Subject: Floor-standing autosampler and particle counter for oil samples

Hello,

We equip laboratories that check used hydraulic and gear oils. Their staff still shake, count and rinse by hand. We want a floor-standing autosampler with a built-in particle counter, and expect to build 20 a year.

Samples arrive in open 100 ml glass bottles, 45 mm across and 100 mm tall, with a 27 mm neck opening, holding about 70 ml. At least 90 should be loaded at once, and 180 finished in an eight-hour shift. Bottles stand for hours, so the dirt settles. Each sample must be evenly mixed again just before its count. We report ISO 4406 codes from 4 µm upward, on oils up to 200 cSt. Dark or thick oils must be thinned automatically. Carry-over into the next sample should stay below 1 %.

The space is 1,700 mm wide and 1,350 mm deep, under a duct at 2,200 mm. There is a service aisle behind. The floor allows 320 kg. Bottles should stand 950 to 1,200 mm above the floor and be loaded from the front. Supply is 230 V, 10 A, single phase. Results go to a PC by USB.

Solvent and waste use our 5 litre cans, 145 x 170 x 230 mm with a 45 mm neck. The solvent's flash point is above 60 °C, but its vapour must stay away from the electrics. A leaking can must not reach the floor. Nobody may touch moving machinery. Opening the enclosure must stop it, to IEC 60204-1.

Our workshop does machining, sheet metal, welding, printing in plastic and final assembly. Outside firms offer us castings, mouldings, forgings, extrusions, springs, coatings and circuit boards.

Please send us a design that we can build from.

Regards,
Head of product engineering

---

**What one sample allows**

1. **Work to 160 s per sample.** 8 h / 180 = 160 s. Stirring, counting and rinsing one after another would use most of that, so stirring has to overlap with counting.

2. **Move the probes, not the bottles.** Two trays of 5 x 10 bottles cover 628 x 580 mm. Moving them under a fixed head would sweep 1,178 x 1,084 mm and jerk 100 open bottles at every step. A three-axis robot lets the trays and bottles stand still.

3. **Hang two probes one bottle row apart.** The tube draws from one bottle while an ultrasonic horn stirs the next, 56 mm in front. Both probes hang on one milled saddle, so machined holes set their pitch. The horn is 14 mm thick where it enters the 27 mm neck, which leaves 6.5 mm a side. Bottle play (0.5) and tray play (1) leave 5 mm for the robot.

**Reaching over the trays from behind**

4. **Use a cantilever arm.** A portal would need a second rail across the front, where the trays slide out. The X axis therefore stands on the rear cabinet, and the arm reaches forward. The price is a moment at the X slider. I estimate 14 kg for head and Z unit and 10 kg for the arm: (14 x 0.77 + 10 x 0.38) x 9.81 = 143 N m. The head also hangs about 0.3 m to the left of that slider, which adds about 38 N m sideways.

5. **Size the axes by stroke and stopping.** All three are covered ball-screw modules with servo motors coupled directly. Continuous thrust is 2π x 0.9 x torque / lead; peak is three times that.

| Axis | Stroke needed / between switches | Force needed | Thrust, continuous / peak | Guide block at rest, at most |
|---|---|---|---|---|
| X, 400 W, lead 20 | 652 / 800 mm | 50 kg with screw inertia x 12 m/s² = 600 N | 359 / 1,077 N | 143 / 0.088 / 2 + 38 / 0.065 / 2 + 78 = 1,183 N |
| Y, 200 W, lead 16 | 572 / 590 mm | 25 kg with screw inertia x 12 = 300 N | 226 / 678 N | about 180 N |
| Z, 100 W, lead 5 | 145 mm down / 194 mm | 8 kg head = 78 N | 362 / 1,086 N | about 150 N |

   Braking X with the arm fully forward adds (14 x 0.77 + 10 x 0.38) x 12 / 0.065 / 2 = 1,350 N sideways on each X block, still far below the 11 kN that such a block is typically rated for. X and Y run at 500 mm/s, Z at 200 mm/s. Size 15 guides carry X and Y; miniature 12 guides carry Z. Only Z can fall, so only Z has a brake. The head puts 78 x 5 / 6,283 = 0.06 N m on its screw, against 0.5 N m.

6. **Let pins carry the arm's root.** Two 6 mm pins, 135 mm apart, join the arm to an 18 mm upright. A rib braces the upright sideways. Below, the cabinet's folded 2 mm front wall ties the upper and lower rails together 510 mm apart, so the upper rail does not carry the robot alone.

7. **Protect the tube.** It is 6 x 1 mm stainless, clamped 192 mm above its tip. It buckles at π² x 193,000 x 51 / (4 x 192²) = 660 N. The Z drive's thrust is held to 100 N on the way down. With the head's weight, a blocked tip then bears about 180 N. The knock at 200 mm/s comes on top and has to be worked out before release.

**Counting 4 µm in thick oil**

8. **Pull the oil through a small, short throat.** A gear pump behind the sensor draws 25 ml/min, so its own wear debris never passes the light. The throat is 0.5 mm square and 0.4 mm long. At 200 cSt (0.174 Pa s) it takes 28.4 x 0.174 x 1.67 x 0.0004 / 0.0005² = 13,200 Pa, or 0.13 bar. I estimate 0.5 bar for the whole path. A suction sensor voids a count if flow is blocked or missing.

9. **Use a thin sheet of light.** It is 0.015 mm thick. A 4 µm particle covers 12.6 of 7,500 µm², or 0.17 %: 4 mV of a 2.5 V signal. The amplifier therefore sits in the head, and only counts leave it.

10. **Thin the oil on the way.** A second gear pump adds filtered solvent at a tee, and a 20-element static mixer blends it before the sensor.

11. **Rinse both probes together.** Two wells stand 56 mm apart. Solvent rises round each probe for 50 mm, while the oil wets about 36 mm. It spills over a weir into a separate waste chamber.

**Keeping hands and vapour out**

12. **Slide the front panes.** A lifting front of 816 mm would reach about 2,770 mm, through the duct. Four panes in two lanes open either half. They are pulled by pockets of 22 x 118 mm, milled 4 mm deep into their outer faces. Slots right through would let fingers reach the passing head, and cups that stand out would use up the 3 mm between the lanes. Magnetic switches call a controlled stop at 12 m/s². X runs 10 mm during 0.02 s of reaction and 10 mm while braking, and stands after 0.06 s. Drive power drops at 0.3 s.

13. **Divide the cabinet.** A sealed partition separates the switchgear from cans and pumps. The fan blows room air into the switchgear's side. The pumps and float switches on the other side, and the rinse block's level sensor, have potted live parts, because open contacts would lie in the vapour. The cans stand in a tray that holds a full can's contents beside the other can. Spills on the deck fall through slots into a sump with a 1° fall and a drain valve.

14. **Carry the cables in two chains.** Bend radius is 95 mm for cables up to 7 mm. Motor, encoder, switch, head and ultrasonic leads have their own lanes beside two 6 mm hoses. A free loop behind the head follows Z.

**Making 20 a year**

None of our own pieces needs a mould. The module channels, their covers, the door tracks and the tray guides' strip do need their own extrusion dies.

- **Sawn:** 45 mm frame and 30 mm hood profiles, door tracks, module channels and covers, pipes. The channels are then milled where guides and ends bear.
- **Laser-cut, folded where needed:** deck, cabinet sheets, trays, head chassis, chain carriers; acrylic panes stay flat.
- **Milled:** sliders, bearing blocks, arm bracket, saddle, manifold, acetal rinse block, grip pockets of the sliding panes.
- **Turned:** sensor barrel, lens holder, detector cap.
- **Printed in PA12:** motor covers, brake cover, plug box.
- **Bought:** motors, drives, screws, guides, bearings, pumps, filters, valve, flow cell, laser, horn with converter, chains, safety relay.

**Assembly and service**

1. Join the stand, base frame and cabinet; fit wall, partition and switchgear.
2. Close the cabinet's top; fit sump and deck.
3. Build each module on the bench, then mount X, arm bracket, Y, Z and both cable chains.
4. Hang the head's chassis; add the bench-aligned fluid set, then the horn.
5. Lay the cables; fit the rinse block.
6. Raise the hood, slide in the panes, close the roof.
7. Load trays, teach positions, flush and calibrate.

Cans slide out at the rear behind a panel with thumb screws.

**Check against the brief**

- Bottles loaded: met, 100.
- 180 per shift: to be tested. Moves take under 10 s and a 25 ml count 60 s, leaving about 90 s for purging and rinsing.
- Mixing before the count, automatic thinning: to be tested.
- ISO 4406 from 4 µm, 200 cSt, carry-over below 1 %: to be tested.
- Width: met, 1,525 mm over the feet. Depth: met, 1,205 mm from stop button to rear feet. Height: met, 1,950 mm.
- Mass: not shown yet. 286 kg empty + 11 for filled bottles + up to 10 in the cans = 307 kg of 320. The extractor, the locks and any second waste can with its contents must stay within the other 13 kg.
- Loading height: met, deck at 1,085 mm, from the front.
- Supply: met, 1,000 W / 230 V = 4.3 A, or 7.2 A at a power factor of 0.6. USB: socket provided; the circuits and software of both boards have to be worked out.
- Cans and leakage: met, as the tray holds 10 - 3.3 = 6.7 litres beside the other can. Vapour away from the electrics: missed in part. The seal round the switchgear is to be tested, but the open rinse wells share the hood with the motors and the head's board. Before solvent is filled in, an extractor must catch the vapour at the rinse wells and low in the cans' bay and lead it out of the room. The air flow has to be worked out, and the laboratory must offer an exhaust connection.
- No contact with moving parts: met while the panes are shut, as 6 - 4 = 2 mm of acrylic closes each grip. Missed at the fan: its blades turn under 7 mm behind slots 6 mm wide, where ISO 13857 asks for 10 mm. The slots must shrink to 4 mm. Missed while a pane is being opened, as the next point shows.
- Stop on opening: provided; safe reach missed. The panes have no locks. With the arm fully forward the head is about 75 mm behind them, and a hand at 2 m/s covers 120 mm in 0.06 s. Before the robot runs beside staff, each pane needs a lock that lets go only after drive power has dropped, 0.3 s after the stop is called. Staff must then ask for access by a button before they load. How a bolt catches each pane in its lane, and the locks' circuit, have to be worked out.

The model doesn't have these changes yet: it still lacks the extractor, the narrower fan slots and the pane locks with their button.

Other open points: the cantilever's sag and vibration have to be worked out, then measured. The X chain's loop clears the hood by only about 5 mm at the end of travel. The right-hand limit switch must still move in, as the rinse wells need only 511 of its 625 mm. Waste reaches at least 180 x (25 + 17 ml) = 7.6 litres a shift, so the waste can needs changing during it. The laboratory must say whether staff can do that; if not, a second waste can is needed.

design.py (build123d, millimetres) builds the pieces and their assembly, and ends with product, the parts list, where each made piece names the folder of its shop programs. Its other words: bodies: what moves as one, the first standing still; joins: how the copies of a body hold; joints: a tree, each at 0 in the pose drawn; loops: pins that close a linkage; couples: gears, screws, belts and cables; cables: drawn only; order: each copy with the way it comes from, and how far; show: about six seconds of the product at work; yearly: how many are made in a year; spec: the ratings, loads, sizes and flows of such a product; drives: what moves each axis; tools: tool points with their payload; unit: two parts of one bought reducer or screw. Part 1 of 6:

FILE: design.py
"""Oil-sample autosampler: a three-axis robot with a particle-counting head, under a hood, on a stand."""
import math
from collections import defaultdict
from contextlib import contextmanager
from dataclasses import dataclass
from functools import cache

from build123d import *


EAST, WEST, REAR, FRONT, UP, DOWN = (1, 0, 0), (-1, 0, 0), (0, 1, 0), (0, -1, 0), (0, 0, 1), (0, 0, -1)
SIDES = (-1, 1)
CORNERS = [(a, b) for a in SIDES for b in SIDES]
ORIGIN = (0, 0, 0)

# Threads and screws
G18, G12 = 9.73, 20.96  # pipe threads G1/8 and G1/2
PITCH = {3: 0.5, 4: 0.7, 5: 0.8, 6: 1, 8: 1.25, 10: 1.5, 12: 1.75, G18: 0.907, G12: 1.814}
TAP_DRILL = {3: 2.5, 4: 3.3, 5: 4.2, 6: 5, 8: 6.8, 10: 8.5, 12: 10.2, G18: 8.8}
CLEARANCE = {3: 3.4, 4: 4.5, 5: 5.5, 6: 6.6, 8: 9, 10: 11}
COUNTERBORE = {3: 6.2, 4: 7.5, 5: 9.5, 6: 11, 8: 14}
CAP_HEAD = {3: (5.5, 2.5), 4: (7, 3), 5: (8.5, 4), 6: (10, 5), 8: (13, 6)}  # ISO 4762: across, key
BUTTON_HEAD = {3: (5.7, 1.65, 2), 4: (7.6, 2.2, 2.5), 5: (9.5, 2.75, 3), 6: (10.5, 3.3, 4), 10: (17.5, 5.5, 6)}  # ISO 7380: across, high, key
SUNK_HEAD, SUNK_KEY = 2.24, {3: 2, 4: 2.5, 5: 3, 6: 4}  # ISO 10642: head over thread, key
NUT = {3: (5.5, 2.4), 4: (7, 3.2), 12: (18, 6)}  # across flats, high
CLINCH = {3: (4.2, 6.3, 1.5), 4: (5.4, 7.9, 2), 5: (6.4, 8.7, 2)}  # shank, body, high
STANDOFF_D, STANDOFF_L, STUD_L = 4.2, 10, 12
DOWEL_D, DOWEL_L, PIN_D, PIN_L = 6, 16, 4, 10
DIAMOND_TIGHT, DIAMOND_PLAY = 0.02, 0.03  # a diamond pin's p6 shank over its hole, and its head under
DIAMOND_LAND, DIAMOND_WAIST = 1 / 6, 0.7  # shares of its diameter
PIN_SUNK, PIN_COLLAR, COLLAR_SEAT = 1, (1.5, 1), (1.8, 1.3)  # pins go in past their middles; a diamond pin's collar and its recess: wider than the pin, and high
LEAD_IN, K5 = 0.5, 0.006  # chamfer of a seat; interference of a bearing's inner ring

# Frame of 45 x 45 profile, slot 10
WIDTH, DEPTH, HEIGHT = 1490, 1140, 1950
P = 45
POST_X, POST_Y = (WIDTH - P) / 2, (DEPTH - P) / 2
INNER_X, INNER_Y = WIDTH / 2 - P, DEPTH / 2 - P
LEG_END, LOW_RAIL_Z, STAND_TOP = 60, 192, 775
BASE_Z, BASE_TOP = STAND_TOP + P / 2, STAND_TOP + P
DECK_FRAME_TOP, CABINET_FRAME_TOP, PLATE_T = 1080, 1330, 5
DECK_RAIL_Z, CABINET_RAIL_Z = DECK_FRAME_TOP - P / 2, CABINET_FRAME_TOP - P / 2
DECK_TOP, CABINET_TOP = DECK_FRAME_TOP + PLATE_T, CABINET_FRAME_TOP + PLATE_T
CABINET_FRONT = 300
CABINET_Y = CABINET_FRONT + P / 2
DECK_REAR_Y = CABINET_FRONT - 4 - P / 2  # rail under the deck's rear edge
BEARER_X, TIE_X = 495, (-340, 520)  # bearers under the deck, ties under the cabinet's top
STAND_BOLT_Y, STAND_BOLT_SINK = (-400, 180), 16  # screws from the stand into the base frame
CUBE_WALL, CUBE_BORE = 6, 19
FOOT_D, FOOT_H, FOOT_HEX_TOP, FOOT_STUD, FOOT_BALL = 80, 22, 42, 46, 16


@dataclass(frozen=True)
class Section:
    """A slotted profile, with the hammer nut and the gusset that go with it."""
    side: float
    slot: float
    lip: float
    room: float  # half the width of the slot's chamber
    knee: float  # where the chamber starts to narrow, from the axis
    floor: float  # the chamber's floor, from the axis
    core: float
    void: float  # inner corner of the corner voids, from the axis
    radius: float
    nut: tuple  # length, width, thickness, neck, bevel
    gusset: tuple  # leg, width, wall, hole from the corner, thread, screw length


FRAME = Section(P, 10.2, 4.5, 10.3, 12.2, 9, 8.5, 12.4, 3, (19.5, 9.8, 6, 2.5, 2.5), (42, 42, 5, 26, 8, 16))
HOOD = Section(30, 6.3, 1.6, 7.5, 9.5, 6, 5, 9.3, 2, (10, 5.8, 3.1, 1.3, 1), (28, 26, 4, 18, 5, 10))
SKIN = 1.8  # outer wall of the voids and of closed slots

# Deck and sump
WALL_T, WALL_FRONT = 2, CABINET_FRONT - 2
DECK_SCREWS = [(s * BEARER_X, y, DECK_TOP) for s in SIDES for y in (-440, 140)] + [(x, DECK_REAR_Y, DECK_TOP) for x in (-300, 100)]
DRAIN_SLOT, DRAIN_SLOTS = (150, 8), [(x, -480) for x in (-360, -120, 120, 360)] + [(x, 232) for x in (-340, -120, 100)]  # behind the lower track and behind the trays
SUMP_Y, SUMP_FLOOR, SUMP_H, SUMP_T, SUMP_FALL = (-500, 248), 1037, 41, 1.5, 1  # its floor falls to the front, in degrees
SUMP_SCREW_Y = (-380, 110)
DRAIN, DRAIN_BORE, DRAIN_COLLAR = (375, -470), 14, (40, 3)
GASKET_T, GASKET_SQUEEZE = 2, 0.4  # under the drain's collar
DECK_SEAL = 6  # between the deck and the cabinet's wall

# Cabinet
WALL_HALF, FLOOR_HALF, FLOOR_REAR = INNER_X - 2, 650, 565
WALL_NOTCH = (-640, 1035)  # open corner under the deck: right edge, top
WALL_SCREWS = [(x, WALL_FRONT, CABINET_RAIL_Z) for x in (-660, -220, 220, 660)]
FLOOR_Z = BASE_TOP + WALL_T
FLOOR_SCREWS = [(a * 250, y, FLOOR_Z) for a in SIDES for y in (CABINET_Y, POST_Y)]
RINSE_PORT, STOP_PORT = (428, WALL_FRONT, 1202), (-380, WALL_FRONT, 1012)
TOP_PORTS = [(-588, 420, CABINET_TOP), (40, 499, CABINET_TOP)]  # cables of the X motor and of the X chain
HOSE_PORT = (104, 505, CABINET_TOP)  # the head's two hoses come up from the wet bay in a closed conduit
GROMMET_HOLE, CABLE_HOLE, GROMMET_WALL, GROMMET_RIM = 50, 28, 3, 3
MEMBRANE_T, CONDUIT_D, PORT_SPREAD = 3, 18, 0.9  # a membrane grips each cable that enters the switchgear's bay; there the chain's cables lie closer than in its lanes
# Two bulkheads shut the switchgear in. The cans, pumps and hose joints lie to the right of the sealed partition, over a spill tray, in a bay that is open to the air.
# The fan blows room air into the switchgear's bay, so that no vapour is drawn in
END_WALL_X, PARTITION_X, BULKHEAD_Y = -618, 298, (CABINET_FRONT + DEPTH / 2) / 2
BULKHEAD_FLANGE, BULKHEAD_PLAY, BULKHEAD_TILT = 22, 0.5, 28
BULKHEAD_FOOT, BULKHEAD_HEAD = (260, 70), (179, 20)  # length of the flange, and its screws from the middle
BEAD = (4, 6)  # sealant round the partition: thick, wide
PARTITION_PORTS = {"leads": (PARTITION_X + WALL_T, 505, 1100), "conduit": (PARTITION_X + WALL_T, 470, 1290)}
WET_LEADS, WET_LEAD_CIRCLE = (2, 2, 2, 2, 2, 2, 3, 3, 4), 15  # two to each pump, the float switches, and the level sensor in the middle
SIDE_PANEL_T, SLOT_GRIP = 9.5, 12.7  # 3/8 inch sheet, which enters the slot even at its thickest
CHASSIS_X, CHASSIS_Y, CHASSIS_TOP = (-310, 262), CABINET_FRONT + P, 1325  # mounting plate
CHASSIS_FACE = CHASSIS_Y + WALL_T
CHASSIS_SCREW_X = (-280, 232)
DEVICE_TAB = 8  # a device's screws lie this far beyond its case
DEVICES = {  # width, height, depth; x and z of each one's middle
    "Servo drive": ((50, 160, 140), [(-250, 1170), (-170, 1170), (-90, 1170)]),
    "Motion controller": ((110, 100, 70), [(40, 1170)]),
    "Mains filter": ((50, 85, 40), [(-260, 950)]),
    "Power supply": ((97, 159, 30), [(-170, 950)]),
    "Breaker": ((36, 85, 70), [(-70, 950)]),
    "Contactor": ((45, 70, 80), [(10, 950)]),
    "Safety relay": ((45, 100, 114), [(78, 950)]),
    "Terminal block": ((80, 50, 45), [(160, 950)]),
    "Rinse pump": ((56, 80, 90), [(455, 1190), (395, 1190)]),  # on the partition: y and z
    "Feed pump": ((56, 80, 90), [(335, 1190)]),
}
RINSE_FILTER, RINSE_FILTER_AT = (50, 80), (PARTITION_X + WALL_T, 523, 1190)
ON_RAIL, ON_PARTITION = ("Breaker", "Contactor", "Safety relay", "Terminal block"), ("Rinse pump", "Feed pump")
DIN_RAIL, DIN_RAIL_L, DIN_RAIL_AT, DIN_RAIL_SCREWS = (35, 27, 7.5, 1), 300, (55, 950), (-80, 53)  # EN 60715 top-hat rail 35 x 7.5
EARTH_AT, FLOOR_EARTH_AT, PANEL_EARTH_AT, LUG_T = (240, 880), (200, 440), (-230, 860), 0.8  # earth studs
COUNTER_BOARD, COUNTER_AT = (100, 80), (200, 1190)
COUNTER_PLUGS = {"supply": (-22, -32), "controller": (18, -32), "head": (-18, 32), "usb": (22, 32)}
BOARD_T, BOARD_EDGE, BOARD_CORNER = 1.6, 5, 2
GENERATOR, GENERATOR_AT = (235, 170, 150), (-465, 440, FLOOR_Z)
SPILL_TRAY, SPILL_TRAY_WALL, SPILL_TRAY_AT = (330, 200, 140), 3, (489, 440, FLOOR_Z)  # holds a whole can beside the other
SPILL_TRAY_FLARE = 20  # its rim reaches under the pumps and the filter
CAN, CAN_NECK, CAN_AT = (145, 170, 230), (45, 25), [(SPILL_TRAY_AT[0] + s * 79, SPILL_TRAY_AT[1], FLOOR_Z + SPILL_TRAY_WALL) for s in SIDES]
CAN_PORT, CAN_FLOAT, CAN_VENT, CAN_COUPLING = (11, -8), (0, 6), (14, 10), 20
PANEL_T, PANEL_Z = 1.5, (780, 1325)  # rear panels
REAR_PANEL_X, SERVICE_PANEL_X = (-740, 303), (307, 740)
PANEL_SCREW_X = {REAR_PANEL_X: (-640, -220, 240), SERVICE_PANEL_X: (370, 640)}
FAN, FAN_T, FAN_HOLES, FAN_AT = 80, 25, 71.5, (-170, 1200)
INLET_CUT, INLET_SCREWS, INLET_AT = (27.5, 47.5), 40, (-290, 880)  # IEC 60320 C14
USB_HOLE, USB_AT = 22.3, (200, 1190)

# Stop and reset buttons
STATION, STATION_BASE, STATION_AT = (72, 80, 56), 28, [(-22, -519, 912), (50.5, -519, 912)]
STATION_FIX, STATION_T, STATION_SCALLOP = (22, 26), 4, (76, 14)  # the base rises into each side of the lid in an arc: across, high
STATION_BRACKET_X, STATION_BRACKET_HALF, STATION_BRACKET_FOOT, STATION_BRACKET_TOP = 16, 78, 44, 976
STATION_FOOT_SCREWS = [(STATION_BRACKET_X + s * 66, -POST_Y, BASE_TOP + STATION_T) for s in SIDES]

# Hood of 30 x 30 profile, slot 6
H = HOOD.side
HOOD_X, HOOD_Y = (WIDTH - H) / 2, (DEPTH - H) / 2
HOOD_IN_X, HOOD_IN_Y = WIDTH / 2 - H, DEPTH / 2 - H
HOOD_RAIL_Z, HOOD_CEILING = HEIGHT - H / 2, HEIGHT - H
MID_POST_Y = WALL_FRONT - H / 2
CAP_T, CAP_TIGHT = 2, 0.08
PANE_T, PANE_GRIP, PANE_NOTCH, PANE_TIGHT = 6, 8.2, 47, (29.5, 4)  # a corner is cut back for a gusset's screws, or close to the gusset
CORNER_COVER, CORNER_COVER_T = 60, 2  # closes a corner that is cut back
TRACK_H, UPPER_TRACK_H, TRACK_FLOOR, TRACK_GROOVE, TRACK_LANE = 16, 18, 6, 6.5, 4.5  # panes that overlap lie 3 apart; ISO 13857 asks 2 mm behind such a slot
TRACK_CHANNEL, TRACK_SCREW_Y, TRACK_SINK = (9, 8.5), 10, 3  # the interlock lies in a channel under the lower track
TRACK_RAMP, TRACK_RAMP_ANGLE, TRACK_RAMP_T = 27, 30, 2.5  # a lip behind the lower track, over which the trays slide out
TRACK_SCREW_X = (-620, -210, 210, 620)
DOOR_W, DOOR_OPEN, DOOR_SEAT, DOOR_LIFT = 370, 10, 5, 2  # a pane rests so deep in the lower track and has so much room above; it stands 10 in the upper one
DOOR_FOOT = DECK_TOP + TRACK_H - DOOR_SEAT
DOOR_OVERLAP = (4 * DOOR_W - 2 * HOOD_IN_X) / 3
DOOR_SHUT = ((DOOR_W - DOOR_OVERLAP) / 2, HOOD_IN_X - DOOR_W / 2)  # middles of the panes when shut: they stand in the two lanes in turn
# Each pane's magnet lies along its reed switch and gives it 8 mT when shut, under 6 mT from 8 mm aside, where the panes still overlap
MAGNET, MAGNET_Z, DOOR_SWITCH, DOOR_LEAD_X, DOOR_LEAD_WAY = (20, 5), 7, (30, 8, 8), -660, (10, 49)
GRIP, GRIP_DEEP, GRIP_EDGE, GRIP_Z = (22, 118), 4, 28, 1502  # a pocket in the outer face, closed toward the robot
SILL_SCREWS = [(s * HOOD_X, y, DECK_FRAME_TOP) for s in SIDES for y in (-440, 160)]
REAR_SILL_SCREWS = [[(s * HOOD_X, y, CABINET_FRAME_TOP) for s in SIDES for y in (370, 470)], [(s * x, HOOD_Y, CABINET_FRAME_TOP) for s in SIDES for x in (120, 600)]]


@dataclass(frozen=True)
class Guide:
    """A profile rail and its block."""
    name: str
    width: float
    high: float
    waist: float
    pitch: float
    thread: int
    sink: float
    top: float
    gap: float
    block: tuple  # length, length of the steel, width
    holes: tuple  # along, across, deep
    screw: int
    bolt: int
    grams: tuple  # a metre of rail, a block


@dataclass(frozen=True)
class Drive:
    """The bearings, coupling and motor flange of one size of module."""
    name: str
    fixed: tuple  # bore, outside, width, outside of the inner ring
    floating: tuple
    stub: float  # the screw's drive end
    gap: float  # from the motor plate to the bearing block
    plate: float
    flange: float
    pilot: float
    circle: float
    thread: int
    shaft: tuple  # across, long
    coupling: float


@dataclass(frozen=True)
class Module:
    """A covered screw axis. Its x runs from the motor plate to the end cap, y across, z up from its underside."""
    name: str
    width: float
    height: float
    wall: float  # height of the channel's walls
    inner: float  # half the width between them
    floor: float
    recess: float  # of the underside between its two mounting bands
    rail: float  # from the middle
    axis: float  # height of the screw
    slider: float
    wing: float  # top of the slider's wings
    belly: tuple  # half width, underside
    pad: tuple  # inner face, height above the cover, thread
    pad_holes: tuple
    hump: tuple  # half widths of the end cap's hump at its foot and top
    cap: float
    port: int  # thread of the screws in the channel's ends
    mounts: tuple
    screw: tuple  # diameter, lead
    nut: tuple  # body, length, flange, flats, bolt circle, thread, angle of the screws
    motor: tuple  # length, watts, N m, grams
    travel: tuple
    guide: Guide
    drive: Drive

    block_end = property(lambda m: m.drive.gap + BEARING_BLOCK_T)
    length = property(lambda m: m.block_end + 2 * BUFFER_L + m.slider + sum(m.travel))
    centre = property(lambda m: m.block_end + BUFFER_L + m.slider / 2 + m.travel[0])
    rib = property(lambda m: m.floor + RIB_H)
    seat = property(lambda m: m.floor + m.guide.top)
    top = property(lambda m: m.height + m.pad[1])
    cover = property(lambda m: m.pad[0] - 2)
    rail_length = property(lambda m: m.length - m.block_end - 2)
    rail_middle = property(lambda m: (m.length + m.block_end) / 2)
    wall_middle = property(lambda m: (m.width / 2 + m.inner) / 2)


# Insides of the modules
BEARING_BLOCK_T, BOSS_L, RIB_H, COVER_T = 22, 12, 1.5, 2.5
BUFFER_D, BUFFER_L = 15, 20
NIP = 0.1  # the fixed bearings stand proud of their block, so that the retainer clamps them
RAIL_PLAY = 0.5  # one rail lies against the rib's milled edge; the other is floated in to it
FLOAT, LEAD_WAY, BRAKE_LEAD, SOCKET, SOCKET_SHIFT, CABLE_EXIT = 1.5, 22, (-9, 2.5), 12, 6.5, 28
RETAINER_D, RETAINER_HOLE, RETAINER_T, RETAINER_CIRCLE, RETAINER_FLATS = 48, 23, 3, 38, 38
NUT_FLANGE_T, LOCK_NUT_L, STUB_L = 10, 10, 14
SWITCH, DOG, DOG_SCREW, OVERTRAVEL = (28, 10, 6), (24, 12, 3), 6.5, 6  # a switch trips so far before the buffers; the controller works between the switches
PLATE_RADIUS, COVER_SCREW_Y, HOUSING_WALL, HOUSING_ROOM, HOUSING_FOOT = 5, 10, 2.5, 8, 4
BRAKE_D, BRAKE_L, BRAKE_CIRCLE, BRAKE_BORE, BRAKE_FLAT, BRAKE_COVER = 46, 25, 40, 6, 2.5, (66, 54, 32)
BRAKE_PLATE, BRAKE_DISC, BRAKE_GAP, BRAKE_PLAY = 1.5, 4, 0.15, 0.04  # the disc floats on the screw's flat, between the brake's own plate and its armature
SIZE_15 = Guide("15", 15, 15, 11, 60, 4, 5.3, 28, 4.3, (61.4, 39.4, 34), (26, 26, 5), 16, 20, (1450, 180))
MINI_12 = Guide("miniature 12", 12, 8, 10, 25, 3, 4.5, 13, 3, (34.7, 21.7, 27), (15, 20, 3.5), 10, 30, (650, 34))
B6001, B6000, B608 = (12, 28, 8, 17.1), (10, 26, 8, 15.1), (8, 22, 7, 12.5)
LARGE = Drive("Large", B6001, B6000, 10, 52, 12, 60, 50, 70, 5, (14, 30), 34)
SMALL = Drive("Small", B6000, B608, 8, 46, 10, 40, 30, 46, 4, (8, 25), 28)
X_AXIS = Module(name="X", width=160, height=100, wall=66, inner=64, floor=12, recess=0, rail=44, axis=48, slider=128, wing=80, belly=(26, 24), pad=(62, 4, 6), pad_holes=(36, 58),
                hump=(48, 32), cap=18, port=5, mounts=(120, 510, 740, 970), screw=(20, 20), nut=(39, 47, 62, 46, 50, 5, 30), motor=(120, 400, 1.27, 1300), travel=(181, 631), guide=SIZE_15, drive=LARGE)
Y_AXIS = Module(name="Y", width=134, height=78, wall=50, inner=57.5, floor=10, recess=1, rail=39.5, axis=42, slider=130, wing=62, belly=(22, 22), pad=(57, 4, 5), pad_holes=(20, 50),
                hump=(37, 28), cap=16, port=4, mounts=(41, 86, 131), screw=(16, 16), nut=(32, 38, 53, 38, 42, 4, 30), motor=(92, 200, 0.64, 900), travel=(296, 306), guide=SIZE_15, drive=LARGE)
Z_AXIS = Module(name="Z", width=100, height=62, wall=40, inner=42, floor=7, recess=0, rail=27.5, axis=35, slider=90, wing=51, belly=(12, 19), pad=(41, 3, 4), pad_holes=(32,),
                hump=(36, 28), cap=10, port=3, mounts=(85, 285, 345), screw=(12, 5), nut=(24, 40, 40, 30, 32, 4, 45), motor=(66, 100, 0.32, 500), travel=(48, 158), guide=MINI_12, drive=SMALL)

# Where the modules lie, and what joins them
RAIL_PLATE_T, RAIL_PLATE_X, RAIL_PLATE_Y = 12, (-390, 682), (CABINET_FRONT, 470)
RAIL_PLATE_TOP = CABINET_TOP + RAIL_PLATE_T
RAIL_PLATE_SCREWS = [[(x, CABINET_Y, RAIL_PLATE_TOP) for x in (-370, -40, 290, 620)], [(x, 440, RAIL_PLATE_TOP) for x in TIE_X]]
X_ORIGIN, X_MOUNT_Y = (-375, 385, RAIL_PLATE_TOP), 20
Y_ORIGIN = (-60, 420, 1542)
ROOT_DOWELS = [(Y_AXIS.mounts[0], 50, 0), (Y_AXIS.mounts[-1], -50, 0)]  # they carry the arm's moment into the upright
ADAPTER_T = 10
ADAPTER_X = Y_ORIGIN[0] - Y_AXIS.top
Z_ORIGIN = (ADAPTER_X - ADAPTER_T, -85, 1726)
X_SLIDER = (X_ORIGIN[0] + X_AXIS.centre, X_ORIGIN[1], RAIL_PLATE_TOP + X_AXIS.top)
Y_SLIDER = (ADAPTER_X, Y_ORIGIN[1] - Y_AXIS.centre, Y_ORIGIN[2])
Z_SLIDER = (Z_ORIGIN[0] - Z_AXIS.top, Z_ORIGIN[1], Z_ORIGIN[2] - Z_AXIS.centre)
ARM_FOOT, ARM_FOOT_T, UPRIGHT_T, UPRIGHT_Y, UPRIGHT_TOP = (144, 168), 20, 18, (262, 440), 1613
ARM_FOOT_TOP = X_SLIDER[2] + ARM_FOOT_T
UPRIGHT_X, ARM_RIB_Y, ARM_RIB_END = Y_ORIGIN[0] + UPRIGHT_T / 2, UPRIGHT_Y[1] - UPRIGHT_T / 2, X_SLIDER[0] + ARM_FOOT[0] / 2
UPRIGHT_SCREWS = [(UPRIGHT_X, y, ARM_FOOT_TOP) for y in (312, 357, 410)]
ARM_RIB_SCREWS = [(x, ARM_RIB_Y, ARM_FOOT_TOP) for x in (-20, 18)]
ARM_TIE_SCREW = (Y_ORIGIN[0], ARM_RIB_Y, 1560)
CLEAT, CLEAT_AT = (46, 18, 4), (-42, X_SLIDER[1] - ARM_FOOT[1] / 2, ARM_FOOT_TOP - 9)  # bears the upright where it overhangs the foot
CLEAT_SCREWS = [(x, *CLEAT_AT[1:]) for x in (-60, -42)]
ADAPTER_Y, ADAPTER_STEP, ADAPTER_Z = (-138, 35), (-10, 1462), (1365, 1792)


@dataclass(frozen=True)
class Chain:
    """An energy chain: it leaves its fixed pivot along way, rises, and returns to the moving pivot."""
    name: str
    start: tuple
    way: tuple
    end: tuple  # the moving pivot: along, up
    links: int
    bodies: tuple  # of the fixed and of the moving end


# Energy chains and their carriers
CHAIN_W, CHAIN_H, CHAIN_PITCH, CHAIN_SIDE, CHAIN_END = 56, 28, 50, 5, 42
CHAIN_EYE, CHAIN_PIN, CHAIN_PLAY, CHAIN_RADIUS, CHAIN_SWING = 22, 8, 0.2, 95, 35  # the last link swings down to a stop in the moving end
CHAIN_BEND = math.degrees(2 * math.asin(CHAIN_PITCH / 2 / CHAIN_RADIUS))
CHAIN_CLAMP, CHAIN_LANES = 6, [(y, z, 7) for y in (-18, -9, 0, 9, 18) for z in (-4.5, 4.5)] + [(y, 0, 3) for y in (-13.5, 13.5)]  # strain relief in each end: across, up, bore
AXIS_LEADS = (6, 7, 3)  # encoder, motor, limit switches
AXIS_LANES = {"Y": ((0, 4.5), (9, 4.5), (18, 4.5)), "Z": ((-9, 4.5), (-18, 4.5), (-18, -4.5))}
HEAD_LEADS = {"board": (7, (-9, -4.5)), "converter": (5, (0, -4.5)), "earth": (3, (13.5, 0))}  # across, lane
X_LEAD_PLACES = ((9, 0), (0, 4), (-9, 0))  # in the X motor's port
CHAIN_SCREW, CHAIN_PLATE = (30, 14), 3  # from the end pivot, from the middle
SHEET_T, SHELF_LIP = 2, 16
X_SHELF_X, X_SHELF_HALF = (150, 700), 32
X_CHAIN = Chain("X", (205, 505, CABINET_TOP + SHEET_T + CHAIN_H / 2), EAST, (-191, 334), 16, ("frame", "arm"))  # its moving end stands so far left that the loop clears the hood
Y_SHELF_X, Y_SHELF_Y, Y_SHELF_Z, Y_SHELF_FLANGE = (Y_ORIGIN[0], 22), (-310, 255), 1475, 32
Y_SHELF_MOUNTS, Y_SHELF_MOUNT_Y = (195, 425, 665), -50
Y_SPARE_MOUNT = 755  # a free pair of threads in the arm's two bands
Y_CHAIN = Chain("Y", (-18, 190, Y_SHELF_Z + SHEET_T + CHAIN_H / 2), FRONT, (273, 256), 17, ("arm", "carriage"))
ROOT_BOX_X, ROOT_BOX_REAR, ROOT_BOX_LEGS, ROOT_BOX_T = (-32, 44), 536, (100, 55), 3
ROOT_BOX_NOTCH = (-2, 473)  # its corner, where the chain swings down
ROOT_BOX_SCREWS = [(x, UPRIGHT_Y[1], 1595) for x in (-20, 18)]
CHAIN_ARM_END, CHAIN_ARM_Y, CHAIN_ARM_H = 14, (-66, 10), 58
CHAIN_ARM_SCREWS = [(ADAPTER_X, y, 1700) for y in (-24, -6)]
CABLE_HOLE_X = CHAIN_ARM_END - 40
PLUG_BOX, PLUG_BOX_AT, PLUG_BOX_SCREWS, PLUG_BOX_HOLE = (156, 52, 46), (ADAPTER_X, -50, 1765), (50, -13), 12
PLUG_BOX_SLOT, PLUG_BOX_SLOT_AT = (44, 18), -12  # the head's plug passes it
HEAD_CABLE_PLUG, HEAD_CABLE_PLUG_THREAD = (15, 45), 8  # M12 plug to IEC 61076-2-101
COUPLER_L, COUPLER_PLUG, COUPLER_ARM = 16, 18, 28  # M12 coupler of the head's cable, and its angled plug
COUPLER_AT = (ADAPTER_X + PLUG_BOX[2] / 2, PLUG_BOX_AT[1] + PLUG_BOX[0] / 2, PLUG_BOX_AT[2] + PLUG_BOX_HOLE)
ARM_END_SLOT, ARM_END_SLOT_PITCH, ARM_END_HOLES = (14, 4), 13, (26, 19)
CLIP_D, CLIP_W, CLIP_T, CLIP_REACH, CLIP_SCREW = 19, 12, 1, 18, (ADAPTER_X - ADAPTER_T, 2, 1735)  # holds the head's loop of cables

# Head: its origin lies on the sampling tube's axis, level with the cover's underside
HEAD = (-258, -56, 1437)
HEAD_H, HEAD_LEFT, HEAD_FRONT, HEAD_REAR = 388, -267, -116, 54
HEAD_SHEET, HEAD_COVER_T, HEAD_RETURN = 4, 1.5, 30
CHEEK = Z_SLIDER[0] - HEAD[0]
BACK = HEAD_REAR - HEAD_SHEET
HEAD_PORT, HEAD_EARTH = (12, HEAD_REAR, 358), (18, HEAD_REAR, 322)
COVER_SCREWS = [([(CHEEK, -100, z) for z in (70, 330)], EAST), ([(HEAD_LEFT + HEAD_COVER_T, -85, 80)], WEST), ([(-90, -30, HEAD_H - HEAD_COVER_T)], UP)]
PROBE_PITCH, PROBE_REACH = 56, 189
HORN_D, HORN_TIP, HORN_L, HORN_BODY, HORN_BLEND, HORN_STUD = 14, 6, 95, 20, 20, 9  # half a wave at 20 kHz
HORN_TAPER = math.sqrt(HORN_BLEND ** 2 - (HORN_BLEND - (HORN_D - HORN_TIP) / 2) ** 2)
HORN_Z, HORN_PIN = HORN_L - PROBE_REACH, (3.2, 3, 8)  # hole for a pin spanner: across, deep, under the shoulder
# Inside the head
CONVERTER_D, CONVERTER_Z, CONVERTER_NOSE = 32, (3, 153), (18, -37)
HORN_CLAMP_Z, HORN_CLAMP_T, HORN_CLAMP_HALF, HORN_CLAMP_CAP, HORN_CLAMP_SCREW = 28, 30, 30, 22, 22
SADDLE_SCREW, SADDLE_PIN = 11, 23  # from the horn's axis: two screws and two dowels into the cheek, and as many into the tube's guide
GUIDE_T, GUIDE_ARM, GUIDE_JAWS, GUIDE_SLIT, GUIDE_SCREW_X, GUIDE_SINK = 10, (20, 36), (14, 14), 2, -8, 4.5
CLAMP_GAP = 0.5
PIPE_D, PIPE_WALL, PIPE_LINK = 6, 1, 30
STRAINER_L, STRAINER_SEAT, STRAINER_TIGHT, STRAINER_WALL = 16, (4.5, 3), 0.04, 0.4  # its seat is reamed into the tube's tip: across, deep
MIXER_L, MIXER_BORE, MIXER_ELEMENTS = 80, 5, 20
GUARD_L, GUARD_BODY = 62, (18, 30)
FITTING_THREAD, FITTING_L, FITTING_SEAT, FITTING_HEX = 8, 20, 8, 14
TEE_Z, TEE_ARM, TEE_SEAT, ELBOW_ARM, ELBOW_NUT, ELBOW_PLAY = 41, 26, 14, 24, 5, 2
FLOW_CELL, FLOW_CELL_BEVEL, FLOW_CELL_PLAY, THROAT = (16, 12, 24), 4, 0.2, (0.5, 0.4)  # the throat is square: across, long
CELL, CELL_SCREW, CELL_SEAT, CELL_PIN, CELL_PIN_X = (44, 28, FLOW_CELL[2]), 17, 7, (2, 6), 10.5
CELL_PORT, SPIGOT_D, SPIGOT_L, SPIGOT_PLAY, LIGHT_HOLE = 3.2, 16, 5, 0.04, 2.5
PORT_CAP, INLET_CAP_H, OUTLET_CAP_H, PORT_CAP_SCREWS, PORT_CAP_SEAT = (36, 18), 16, 18, (12, 4.5), 10
CELL_RING, CELL_GROOVE = (5, 1.5), (2, 1.15)  # each O-ring is squeezed 23 % and fills 77 % of its groove
SUCTION_PORT, SUCTION_THREAD, SUCTION_SENSOR = (0, -CELL[1] / 2, 4.5), 5, (10, 24)
CELL_Z = TEE_Z + TEE_SEAT + MIXER_L + FITTING_SEAT + INLET_CAP_H + CELL[2] / 2
CELL_ENDS = (CELL_Z - CELL[2] / 2 - INLET_CAP_H, CELL_Z + CELL[2] / 2 + OUTLET_CAP_H)
LENS, LENS_R, SLIT, SLIT_T = (8, 6, 3), 7.7, (1.2, 0.7), 0.5  # the slit: across the flow, along it
HOLDER_D, HOLDER_L, HOLDER_SCREW, OPTIC_PLAY, BEAM_WAY = 12, 9, 6, 0.04, 4
LENS_SLOT = LENS[1] + 0.12  # room for the lens at its widest, and for its cement
HOLDER_AT, FOCUS_RANGE, FOCUS_SEAT, FOCUS_SLOT = 3, 1, 10.5, 3.05  # along the barrel, from its shoulder; the focusing screw's seat from its axis
LASER, LASER_PLAY, LASER_AT, LASER_LAND, STEER_AT, STEER_ANGLES = (8, 13), 0.06, 16, 2, 26.5, (90, 210, 330)
SET_SCREW_Y, SET_SCREW_L = 11, 6
BARREL_D, BARREL_RIBS, BARREL_GROOVE, OPTIC_D = 26, (15, 18.5, 22), (2, 2.5), 9
BARREL_LEAD, BARREL_LEAD_AT = 4.5, 4
DETECTOR_D, DETECTOR_L = 20, 8
PUMP_PORT, PUMP_BLOCK, PUMP_FLANGE, PUMP_END, PUMP_SET_SCREW = 42, 24, 4, 66, 14
STEPPER, STEPPER_L, STEPPER_HOLES, STEPPER_PILOT = 42, 40, 31, 22  # NEMA 17
PUMP_BRACKET_HALF, PUMP_BRACKET_FRONT, PUMP_BRACKET_FOOT, PUMP_BRACKET_SCREW = 32, -28, 28, (24, -17)
SAMPLE_PUMP_Z = CELL_ENDS[1] + 2 * FITTING_SEAT + PIPE_LINK + PUMP_BLOCK / 2
DILUENT_PUMP_X = -(TEE_SEAT + GUARD_L + FITTING_SEAT + PUMP_BLOCK / 2)
MANIFOLD_X = DILUENT_PUMP_X - PUMP_BLOCK / 2 - 2 * FITTING_SEAT - PIPE_LINK
MANIFOLD_L, MANIFOLD_H, MANIFOLD_FRONT, MANIFOLD_SEAT = 98, 38, -16, 17
MANIFOLD_SCREWS = [(-172, BACK, TEE_Z + 12), (-202, BACK, TEE_Z - 12)]
FILTER_AT, FILTER_D, FILTER_Z, FILTER_PORT_Z, FILTER_PORT = (-185, 16), 45, (68, 348), 283, 28
FILTER_CLAMP_Z, FILTER_CLAMP_T, FILTER_CLAMP_HALF, FILTER_CLAMP_SCREW, FILTER_CLAMP_SINK = (143, 223), 24, 42, 32, 19
DOWN_PIPE_X = FILTER_AT[0] - FILTER_PORT - ELBOW_ARM
VALVE_PORTS, VALVE_SCREWS, PRESSURE_SWITCH_X = (DOWN_PIPE_X, DOWN_PIPE_X + 15), (DOWN_PIPE_X - 8, DOWN_PIPE_X + 23), -187
HEAD_BOARD, HEAD_BOARD_AT = (115, 75), (-72, 333)
HEAD_PLUGS = {"host": (28, 30), "valve": (-36, 30), "pressure": (-18, 30), "diluent pump": (-34, -30), "sample pump": (-6, -30), "photodiode": (22, -30), "laser": (40, -30), "suction": (47, 19)}
HEAD_ROOF_X = (-150, 10)  # the chassis's top flange leaves the way over the filter free

# Trays and rinse block
TRAY, TRAY_T, TRAY_H, TRAY_SKIRT, TRAY_HANDLE = (310, 580), 1.5, 42, 16, (180, 20, 16)
TRAY_AT = [(-283, -95, DECK_TOP), (35, -95, DECK_TOP)]
TRAY_GRID, TRAY_PITCH, TRAY_RIVET = (5, 10), (58, PROBE_PITCH), (250, 31)
BOTTLE_D, BOTTLE_H, BOTTLE_SHOULDER, BOTTLE_NECK, BOTTLE_WALL, OIL_H = 45, 100, 70, 30, 1.5, 52
TRAY_STOP, TRAY_STOP_AT, TRAY_STOP_SCREWS = (650, 25, 12), (-124, TRAY_AT[0][1] + TRAY[1] / 2, DECK_TOP), (-300, 0, 300)
TRAY_GUIDE, TRAY_GUIDE_BEVEL, TRAY_PLAY, TRAY_GUIDE_SCREWS = (6, 570, 12), (2, 4), 1, (-250, 0, 250)  # a bar at each side of a tray
TRAY_GUIDE_AT = [(x, TRAY_STOP_AT[1] - TRAY_GUIDE[1] / 2, DECK_TOP) for x in sorted({at[0] + s * (TRAY[0] / 2 + TRAY_PLAY + TRAY_GUIDE[0] / 2) for at in TRAY_AT for s in SIDES})]
TRAY_KEY, TRAY_NOTCH = (1.5 * TRAY_PITCH[0], 255), 9  # a pin between two rows of bottles, in an open notch: a tray slides home only the right way round
RINSE, RINSE_AT, RINSE_EAR, RINSE_LID_T = (168, 106, 100), (305, 197, DECK_TOP), (14, 8), 5
RINSE_WELL_D, RINSE_WELL_MOUTH, RINSE_WELL_X, RINSE_DEEP, RINSE_GALLERY = 14, 19, -52, 80, 7
RINSE_POCKETS = {  # size, middle and depth
    "weir": ((34, 84), (RINSE_WELL_X, 0), 25),
    "gutter": ((70, 18), (-34, -7), 40),
    "waste": ((94, 40), (23, -20), RINSE_DEEP),
    "store": ((94, 32), (23, 24), RINSE_DEEP),
}
RINSE_GALLERY_Z = RINSE[2] - RINSE_DEEP + 4
RINSE_PLUGS = [((RINSE_WELL_X, RINSE[1] / 2, RINSE_GALLERY_Z), REAR), ((-RINSE[0] / 2, PROBE_PITCH / 2, RINSE_GALLERY_Z), WEST)]
RINSE_FEET = [(a * (RINSE[0] + RINSE_EAR[0]) / 2, b * 35) for a, b in CORNERS]
RINSE_LID_SCREWS = [(x, s * 47) for x in (-77, -28, 24, 77) for s in SIDES]
RINSE_SENSOR, RINSE_FITTINGS = (18, -10), [(56, 22), (56, -22)]  # the rear one fills, the front one empties
DIP_TUBE_D, DIP_TUBE_WALL, DIP_TUBE_L = 4, 0.5, RINSE_DEEP + RINSE_LID_T - 2


# Features that many pieces share
def block(x, y, z, mode=Mode.ADD):
    """A box between two x, two y and two z."""
    with Locations((min(x), min(y), min(z))):
        Box(abs(x[1] - x[0]), abs(y[1] - y[0]), abs(z[1] - z[0]), align=Align.MIN, mode=mode)


def both(half):
    return -half, half


def facing(point, way, x_dir=None):
    return Plane(origin=Vector(point), x_dir=x_dir, z_dir=Vector(way)).location


def moved(points, way, by=1):
    return [tuple(Vector(p) + Vector(way) * by) for p in points]


def seen_from(origin, points):
    return moved(points, origin, -1)


def placed(frame, points):
    return [tuple((frame * Pos(p)).position) for p in points]


def against(way):
    return tuple(-v for v in way)


def rod(d, z0, z1, at=(0, 0), mode=Mode.ADD):
    with Locations((*at, min(z0, z1))):
        Cylinder(d / 2, abs(z1 - z0), align=(Align.CENTER, Align.CENTER, Align.MIN), mode=mode)


def stud(d, points, way, length):
    with Locations(*[facing(p, way) for p in points]):
        Cylinder(d / 2, length, align=(Align.CENTER, Align.CENTER, Align.MIN))


def drill(d, points, way, depth):
    """Holes into a face that looks toward way."""
    with Locations(*[facing(p, way) for p in points]):
        Cylinder(d / 2, depth, align=(Align.CENTER, Align.CENTER, Align.MAX), mode=Mode.SUBTRACT)


def tap(d, points, way, depth):
    """Blind threads, drilled two and a half pitches deeper."""
    drill(d, points, way, depth)
    drill(TAP_DRILL[d], points, way, depth + 2.5 * PITCH[d])


def counterbore(d, points, way, depth, sink):
    drill(CLEARANCE[d], points, way, depth)
    drill(COUNTERBORE[d], points, way, sink)


def funnel(small, large, points, way):
    with Locations(*[facing(p, way) for p in points]):
        Cone(small / 2, large / 2, (large - small) / 2, align=(Align.CENTER, Align.CENTER, Align.MAX), mode=Mode.SUBTRACT)


def countersink(d, points, way, depth):
    drill(CLEARANCE[d], points, way, depth)
    funnel(CLEARANCE[d], SUNK_HEAD * d, points, way)


def seat(d, point, way, depth):
    """A fitting bore with its lead-in."""
    drill(d, [point], way, depth)
    funnel(d, d + 2 * LEAD_IN, [point], way)


def dowel_holes(d, length, points, way, run_out=1):
    """Blind and reamed, for half a dowel each. The reamer stops run_out above the floor."""
    drill(d, points, way, length / 2 + 2 - run_out)
    drill(d - 0.2, points, way, length / 2 + 2)


def collar_seat(d, pair, way, point=None):
    """The second pin of a pair is the diamond. Its collar stops in this recess, and the mating piece shuts it in. point: the angle of a twist drill's floor."""
    wider, deep = COLLAR_SEAT
    drill(d + wider, pair[1:], way, deep)
    if point:
        with Locations(facing(moved(pair, way, -deep)[1], way)):
            Cone(d / 2, (d + wider) / 2, wider / 2 / math.tan(math.radians(point / 2)), align=(Align.CENTER, Align.CENTER, Align.MAX), mode=Mode.SUBTRACT)


def hexagon(flats, z0, z1, mode=Mode.ADD, plane=Plane.XY):
    with BuildSketch(plane.offset(z0)) as outline:
        RegularPolygon(flats / 2, 6, major_radius=False)
    extrude(outline.sketch, z1 - z0, mode=mode)


def slab(size, radius, plane, depth, at=((0, 0),), mode=Mode.ADD):
    """Rounded rectangles on a plane, extruded from it."""
    with BuildSketch(plane) as outline:
        with Locations(*at):
            RectangleRounded(*size, min(radius, min(size) / 2 - 0.01))
    extrude(outline.sketch, depth, dir=plane.z_dir, mode=mode)


def prism(points, plane, depth, radius=0, mode=Mode.ADD):
    with BuildSketch(plane) as outline:
        Polygon(*points, align=None)
        if radius:
            fillet(outline.vertices(), radius)
    extrude(outline.sketch, depth, dir=plane.z_dir, mode=mode)


def mirrored(half):
    """A whole outline from its right half."""
    return [*half, *[(-a, b) for a, b in reversed(half) if a]]


def turned(points, mode=Mode.ADD):
    with BuildSketch(Plane.XZ) as outline:
        Polygon(*points, align=None)
    revolve(outline.sketch, Axis.Z, mode=mode)


def flange(corner, out, up, width, height, t, wings=0):
    """A square bend of inner radius t and its leg. corner: the middle of the outer edge, were it sharp; wings widen the leg past the bend."""
    plane = Plane(origin=corner, x_dir=out, z_dir=Vector(out).cross(Vector(up)))
    with BuildSketch(plane) as bend:
        with Locations((-2 * t, 2 * t)):
            Circle(2 * t)
            Circle(t, mode=Mode.SUBTRACT)
            Rectangle(2 * t, 2 * t, align=(Align.MIN, Align.MAX), mode=Mode.INTERSECT)
    extrude(bend.sketch, width / 2, both=True)
    with Locations(plane.location * Pos(-t, 2 * t)):
        Box(t, height - 2 * t, width + 2 * wings, align=(Align.MIN, Align.MIN, Align.CENTER))


def square(half_x, half_y, z=0):
    return [(a * half_x, b * half_y, z) for a, b in CORNERS]


def board_holes(size):
    return square(size[0] / 2 - BOARD_EDGE, size[1] / 2 - BOARD_EDGE)


# Standard fasteners
def make_cap_screw(d, length):
    across, key = CAP_HEAD[d]
    with BuildPart() as screw:
        rod(d, -length, 0)
        rod(across, 0, d)
        hexagon(key, 0.45 * d, d, Mode.SUBTRACT)
    return screw.part


def make_button_screw(d, length):
    across, high, key = BUTTON_HEAD[d]
    with BuildPart() as screw:
        turned([(0, -length), (d / 2, -length), (d / 2, 0), (across / 2, 0), (across / 2, 0.15 * high), (0.42 * across, 0.55 * high), (0.65 * key, high), (0, high)])
        hexagon(key, 0.35 * high, high, Mode.SUBTRACT)
    return screw.part


def make_sunk_screw(d, length):
    radius = SUNK_HEAD * d / 2
    with BuildPart() as screw:
        turned([(0, -length), (d / 2, -length), (d / 2, d / 2 - radius), (radius, 0), (0, 0)])
        hexagon(SUNK_KEY[d], -0.4 * d, 0, Mode.SUBTRACT)
    return screw.part


def make_set_screw():
    with BuildPart() as screw:
        rod(3, -SET_SCREW_L, 0)
        hexagon(1.5, -2, 0, Mode.SUBTRACT)
    return screw.part


def make_nut(d):
    with BuildPart() as nut:
        hexagon(NUT[d][0], 0, NUT[d][1])
        Hole(d / 2)
    return nut.part


def make_clinch_nut(d):
    shank, body, high = CLINCH[d]
    with BuildPart() as nut:
        rod(body, 0, high)
        rod(shank, -0.9, 0)
        Hole(d / 2)
    return nut.part


def make_standoff():
    with BuildPart() as standoff:
        rod(STANDOFF_D, 0, STANDOFF_L)
        Hole(1.5)
    return standoff.part


def make_stud():
    with BuildPart() as pin:
        rod(4, 0, STUD_L)
    return pin.part


def make_dowel(d, length):
    with BuildPart() as dowel:
        rod(d, 0, length)
        chamfer(dowel.edges().filter_by(GeomType.CIRCLE), d / 10)
    return dowel.part


def make_diamond_pin(d, length):
    """A round shank, a collar, and a head that bears by two lands. Along x, the line to its round partner, it lets the hole lie 0.09 off."""
    land, waist, shank = DIAMOND_LAND * d / 2, DIAMOND_WAIST * d / 2, length / 2 + PIN_SUNK - COLLAR_SEAT[1]
    with BuildPart() as pin:
        with BuildSketch(Plane.XY.offset(shank)) as head:
            Polygon(*mirrored([(land, -d / 2), (waist, 0), (land, d / 2)]), align=None)
            Circle((d - DIAMOND_PLAY) / 2, mode=Mode.INTERSECT)
        extrude(head.sketch, length - shank)
        rod(d + DIAMOND_TIGHT, 0, shank)
        add(make_dowel(d + DIAMOND_TIGHT, length), mode=Mode.INTERSECT)
        rod(d + PIN_COLLAR[0], shank, shank + PIN_COLLAR[1])
    return pin.part


def make_rivet():
    grip = 2 * TRAY_T
    with BuildPart() as rivet:
        turned([(0, 1.8), (1.6, 1.3), (2.6, 0), (1.5, 0), (1.5, -grip), (2.6, -grip), (1.6, -grip - 1.3), (0, -grip - 1.8)])
    return rivet.part


def make_hammer_nut(section, d):
    length, width, thick, neck, bevel = section.nut
    with BuildPart() as nut:
        prism(mirrored([(length / 2 - bevel, -thick), (length / 2, bevel - thick), (length / 2, 0)]), Plane.YZ.offset(-width / 2), width)
        with BuildSketch() as plan:
            Rectangle(width, length)
            fillet([v for v in plan.vertices() if v.X * v.Y > 0], width * 0.45)  # two corners are round, so that it turns one way
        extrude(amount=-thick, mode=Mode.INTERSECT)
        with BuildSketch() as plan:
            Rectangle(width, width)
            fillet([v for v in plan.vertices() if v.X * v.Y > 0], width * 0.45)
        extrude(amount=neck)
        Hole(d / 2)
    return nut.part


def make_grommet(d, panel, cables=()):
    """cables: diameter and place of each one that its membrane seals."""
    bore, hole, rim = d / 2 - GROMMET_WALL, d / 2, d / 2 + GROMMET_RIM
    with BuildPart() as grommet:
        turned([(bore, 2), (rim - 1, 2), (rim, 0), (hole, 0), (hole, -panel), (hole + 1, -panel), (hole, -panel - 2), (bore, -panel - 2)])
        if cables:
            rod(2 * bore, 2 - MEMBRANE_T, 2)
        for across, at in cables:
            drill(across, [(*at, 2)], UP, MEMBRANE_T)
    return grommet.part


# Profiles: each lies along z from 0; its faces 0, 1, 2, 3 look to +x, +y, -x, -y
@cache
def profile_section(s, closed):
    half, under = s.side / 2, s.side / 2 - s.lip
    chamber = [(s.floor, s.room - s.knee + s.floor), (s.knee, s.room), (under, s.room), (under, s.slot / 2)]
    with BuildSketch() as section:
        RectangleRounded(s.side, s.side, s.radius)
        Circle(s.core / 2, mode=Mode.SUBTRACT)
        with GridLocations(s.void + half - SKIN, s.void + half - SKIN, 2, 2):
            Rectangle(half - SKIN - s.void, half - SKIN - s.void, mode=Mode.SUBTRACT)
        for face in range(4):
            mouth = half - SKIN if face in closed else half + 1
            side = chamber + [(mouth, s.slot / 2)] if mouth > under else chamber[:2] + [(mouth, s.room)]
            with Locations(Rot(0, 0, 90 * face)):
                Polygon(*[(a, -b) for a, b in side], *reversed(side), align=None, mode=Mode.SUBTRACT)
                for edge in SIDES if face in closed else ():  # the two fine lines of a closed slot
                    Polygon((half - 0.3, edge * s.slot / 2), (half, edge * s.slot / 2 - 0.5), (half, edge * s.slot / 2 + 0.5), align=None, mode=Mode.SUBTRACT)
    return section.sketch


def profile(s, length, closed=(), ends=(0, 0)):
    """A sawn length; ends: the threads in its core at z = 0 and at the far end."""
    with BuildPart() as bar:
        extrude(profile_section(s, closed), length)
        for d, z, way in zip(ends, (0, length), (DOWN, UP)):
            if d:
                tap(d, [(0, 0, z)], way, 2.5 * d + 2 * (d == 12))
    return bar.part


def make_leg():
    return profile(FRAME, STAND_TOP - P - LEG_END, ends=(12, 10))


def make_long_rail():
    return profile(FRAME, 2 * INNER_X)


def make_side_rail():
    return profile(FRAME, 2 * INNER_Y)


def make_top_long_rail():
    return profile(FRAME, 2 * INNER_X, ends=(10, 10))


def make_top_side_rail():
    with BuildPart() as rail:
        add(profile(FRAME, 2 * INNER_Y, ends=(10, 10)))
        counterbore(8, [(-P / 2, 0, y + INNER_Y) for y in STAND_BOLT_Y], WEST, P, STAND_BOLT_SINK)
    return rail.part


def make_faced_long_rail():
    return profile(FRAME, 2 * INNER_X, (0,))


def make_faced_side_rail():
    return profile(FRAME, 2 * INNER_Y, (0,))


def make_deck_side_rail():
    return profile(FRAME, CABINET_FRONT + INNER_Y, (0,))


def make_bearer():
    return profile(FRAME, DECK_REAR_Y - P / 2 + INNER_Y)

def make_front_post():
    return profile(FRAME, DECK_FRAME_TOP - STAND_TOP, (0, 1))


def make_cabinet_post():
    return profile(FRAME, CABINET_FRAME_TOP - BASE_TOP, (0,))


def make_rear_post():
    return profile(FRAME, CABINET_FRAME_TOP - STAND_TOP, (0,))


def make_cabinet_tie():
    return profile(FRAME, INNER_Y - CABINET_FRONT - P, (0,))


def gusset_eye(s):
    """The hole through a gusset's ribs, from each leg."""
    return 2.1 * s.gusset[2]


def make_gusset(s):
    leg, width, wall, hole, d, _ = s.gusset
    rib = 0.6 * wall
    with BuildPart() as gusset:
        prism([(0, 0), (leg, 0), (leg, wall), (0.72 * leg, 1.7 * wall), (1.7 * wall, 0.72 * leg), (wall, leg), (0, leg)], Plane.XY.offset(-width / 2), width)
        block((wall, leg), (wall, leg), both(width / 2 - rib), Mode.SUBTRACT)
        drill(CLEARANCE[d], [(hole, wall, 0)], REAR, wall)
        drill(CLEARANCE[d], [(wall, hole, 0)], EAST, wall)
        drill(wall, [(gusset_eye(s), gusset_eye(s), width / 2)], UP, width)
    return gusset.part


def make_corner_cube():
    with BuildPart() as cube:
        Box(P, P, P)
        chamfer(cube.edges(), 1.5)
        for way in (WEST, FRONT, UP):
            drill(CUBE_BORE, moved([ORIGIN], way, P / 2), way, P - CUBE_WALL)
            drill(CLEARANCE[10], moved([ORIGIN], way, P / 2), way, P)
    return cube.part


def make_cube_cap():
    with BuildPart() as cap:
        rod(CUBE_BORE + CAP_TIGHT, -4, 0)
        drill(8, [ORIGIN], UP, 2)
    return cap.part


def make_foot_stud():
    with BuildPart() as foot:
        rod(12, FOOT_HEX_TOP, FOOT_HEX_TOP + FOOT_STUD)
        hexagon(17, FOOT_HEX_TOP - 14, FOOT_HEX_TOP)
        rod(10, FOOT_H - 4, FOOT_HEX_TOP - 14)
        with Locations((0, 0, FOOT_H - 5)):
            Sphere(FOOT_BALL / 2)
    return foot.part


def make_foot_base():
    with BuildPart() as base:
        turned([(0, 0), (FOOT_D / 2, 0), (FOOT_D / 2, 6), (FOOT_D / 2 - 4, 10), (FOOT_D / 4, FOOT_H - 3), (11, FOOT_H), (0, FOOT_H)])
        with Locations((0, 0, FOOT_H - 5)):
            Sphere(FOOT_BALL / 2 + 0.02, mode=Mode.SUBTRACT)
    return base.part


# Deck and cabinet: each sheet's origin lies in the machine's middle plane
DECK_ORIGIN, TOP_ORIGIN, WALL_ORIGIN = (0, 0, DECK_FRAME_TOP), (0, CABINET_FRONT, CABINET_FRAME_TOP), (0, WALL_FRONT, BASE_TOP)
TRAY_STOP_POINTS = [(TRAY_STOP_AT[0] + x, TRAY_STOP_AT[1] + TRAY_STOP[1] / 2, DECK_TOP) for x in TRAY_STOP_SCREWS]
TRAY_GUIDE_POINTS = [(x, y + along, DECK_FRAME_TOP) for x, y, _ in TRAY_GUIDE_AT for along in TRAY_GUIDE_SCREWS]
TRAY_KEYS = moved(TRAY_AT, (*TRAY_KEY, 0))
SUMP_HALF, SUMP_L = BEARER_X - P / 2 - SUMP_T, SUMP_Y[1] - SUMP_Y[0]
SUMP_FRAME = Location((0, SUMP_Y[0], SUMP_FLOOR), (SUMP_FALL, 0, 0))
SUMP_DRAIN = (DRAIN[0], DRAIN[1] - SUMP_Y[0], 0)
TRACK_SCREWS = [(x, TRACK_SCREW_Y - HOOD_Y, DECK_FRAME_TOP) for x in TRACK_SCREW_X]
X_SHELF_STUDS = [(x, X_CHAIN.start[1], CABINET_TOP) for x in (400, 620)]
X_CHAIN_FOOT = [(X_CHAIN.start[0] - CHAIN_SCREW[0], X_CHAIN.start[1] + s * CHAIN_SCREW[1], CABINET_TOP) for s in SIDES]
TOP_SCREWS = [(-620, CABINET_Y, CABINET_TOP)]
CHASSIS_FEET = [(x, CHASSIS_Y + 18, FLOOR_Z) for x in CHASSIS_SCREW_X]
GENERATOR_FEET = [(s * (GENERATOR[0] / 2 + DEVICE_TAB), 0, 0) for s in SIDES]
BULKHEADS = {"End wall": (END_WALL_X, 1), "Partition": (PARTITION_X, -1)}  # the face toward the switchgear, and which way it looks
BULKHEAD_SCREW_X = (BULKHEAD_FLANGE + 2 * WALL_T) / 2
BULKHEAD_FEET, BULKHEAD_HEADS = ([(x - a * BULKHEAD_SCREW_X, BULKHEAD_Y + y, z) for x, a in BULKHEADS.values() for y in both(half)] for (_, half), z in ((BULKHEAD_FOOT, FLOOR_Z), (BULKHEAD_HEAD, CABINET_TOP)))
FLOOR_NUTS = CHASSIS_FEET + moved(GENERATOR_FEET, GENERATOR_AT) + BULKHEAD_FEET
FLOOR_EARTH, PLATE_EARTH, PANEL_EARTH = (*FLOOR_EARTH_AT, BASE_TOP), (EARTH_AT[0], CHASSIS_Y, EARTH_AT[1]), (PANEL_EARTH_AT[0], DEPTH / 2 + PANEL_T, PANEL_EARTH_AT[1])
CHAIN_LEADS = [*[lead for lanes in AXIS_LANES.values() for lead in zip(AXIS_LEADS, lanes)], *HEAD_LEADS.values()]
CHAIN_PORT_HOLES = [(d, (-up, PORT_SPREAD * across)) for d, (across, up) in CHAIN_LEADS]
WET_LEAD_PLACES = [*[tuple(place.position)[:2] for place in PolarLocations(WET_LEAD_CIRCLE / 2, len(WET_LEADS) - 1)], (0, 0)]


def make_deck():
    with BuildPart() as deck:
        block(both(WIDTH / 2), (-DEPTH / 2, WALL_FRONT), (0, PLATE_T))
        slab(DRAIN_SLOT, 4, Plane.XY, PLATE_T, DRAIN_SLOTS, Mode.SUBTRACT)
        slab(DOOR_LEAD_WAY, DOOR_LEAD_WAY[0] / 2, Plane.XY, PLATE_T, [(DOOR_LEAD_X, P / 2 - HOOD_Y - 3)], Mode.SUBTRACT)  # way for the interlock's leads, 2 mm clear of them
        countersink(5, seen_from(DECK_ORIGIN, DECK_SCREWS), UP, PLATE_T)
        countersink(5, seen_from(DECK_ORIGIN, SILL_SCREWS), DOWN, PLATE_T)
        countersink(4, seen_from(DECK_ORIGIN, TRACK_SCREWS), DOWN, PLATE_T)
        drill(4, seen_from(DECK_ORIGIN, TRAY_STOP_POINTS + moved([(*p, 0) for p in RINSE_FEET], RINSE_AT)), UP, PLATE_T)
        countersink(3, seen_from(DECK_ORIGIN, TRAY_GUIDE_POINTS), DOWN, PLATE_T)
        drill(DOWEL_D, seen_from(DECK_ORIGIN, TRAY_KEYS), UP, PLATE_T)
    return deck.part


def make_deck_seal():
    with BuildPart() as strip:
        prism([(0, 0), (0, DECK_SEAL), (-DECK_SEAL, 0)], Plane.YZ.offset(-WALL_HALF), 2 * WALL_HALF)
    return strip.part


def make_sump():
    """The floor, with its front and rear wall; their tops lie level."""
    t, rise = SUMP_T, round(SUMP_L * math.tan(math.radians(SUMP_FALL)))
    with BuildPart() as sump:
        block(both(SUMP_HALF), (2 * t, SUMP_L - 2 * t), (0, t))
        flange(ORIGIN, FRONT, UP, 2 * SUMP_HALF, SUMP_H, t)
        flange((0, SUMP_L, 0), REAR, UP, 2 * SUMP_HALF, SUMP_H - rise, t)
        drill(DRAIN_BORE, [SUMP_DRAIN], DOWN, t)
    return sump.part


def make_sump_end():
    """It stands out past the pan in front, behind and below, for a fillet weld."""
    with BuildPart() as end:
        slab((SUMP_L + 4, SUMP_H + 2), 1, Plane.XY, SUMP_T, [(sum(SUMP_Y) / 2, SUMP_H / 2 - 1)])
        drill(CLEARANCE[5], [(y, DECK_RAIL_Z - SUMP_FLOOR, 0) for y in SUMP_SCREW_Y], DOWN, SUMP_T)
    return end.part


def make_drain():
    """Welded under the floor, so that nothing stands in the way of the last drop."""
    with BuildPart() as drain:
        rod(DRAIN_COLLAR[0], -DRAIN_COLLAR[1], 0)
        rod(G12, -DRAIN_COLLAR[1] - 16, 0)
        Hole(DRAIN_BORE / 2)
    return drain.part


def make_drain_gasket():
    with BuildPart() as gasket:
        rod(34, -GASKET_T, 0)
        Hole(G12 / 2 + 0.1)
    return gasket.part


def make_drain_valve():
    with BuildPart() as valve:
        turned([(0, 0), (22, 0), (22, -52), (19, -55), (11, -55), (11, -64), (0, -64)])
        drill(G12, [ORIGIN], UP, 18)
        Hole(7)
    return valve.part


def make_cabinet_wall():
    """The cabinet's front wall, with its floor folded back from the lower edge."""
    t, high, left = WALL_T, CABINET_FRAME_TOP - BASE_TOP, WALL_NOTCH[0]
    with BuildPart() as wall:
        block(both(WALL_HALF), (0, t), (2 * t, high))
        block((-WALL_HALF, left), (0, t), (0, WALL_NOTCH[1] - BASE_TOP), Mode.SUBTRACT)
        flange(((left + FLOOR_HALF) / 2, 0, 0), DOWN, REAR, FLOOR_HALF - left, FLOOR_REAR - WALL_FRONT, t)
        drill(CLEARANCE[5], seen_from(WALL_ORIGIN, WALL_SCREWS), FRONT, t)
        drill(GROMMET_HOLE, seen_from(WALL_ORIGIN, [RINSE_PORT]), FRONT, t)
        drill(CABLE_HOLE, seen_from(WALL_ORIGIN, [STOP_PORT]), FRONT, t)
        drill(CLEARANCE[5], seen_from(WALL_ORIGIN, FLOOR_SCREWS), UP, t)
        drill(CLINCH[4][0], seen_from(WALL_ORIGIN, FLOOR_NUTS), UP, t)
        drill(4, seen_from(WALL_ORIGIN, [FLOOR_EARTH]), DOWN, t)
    return wall.part
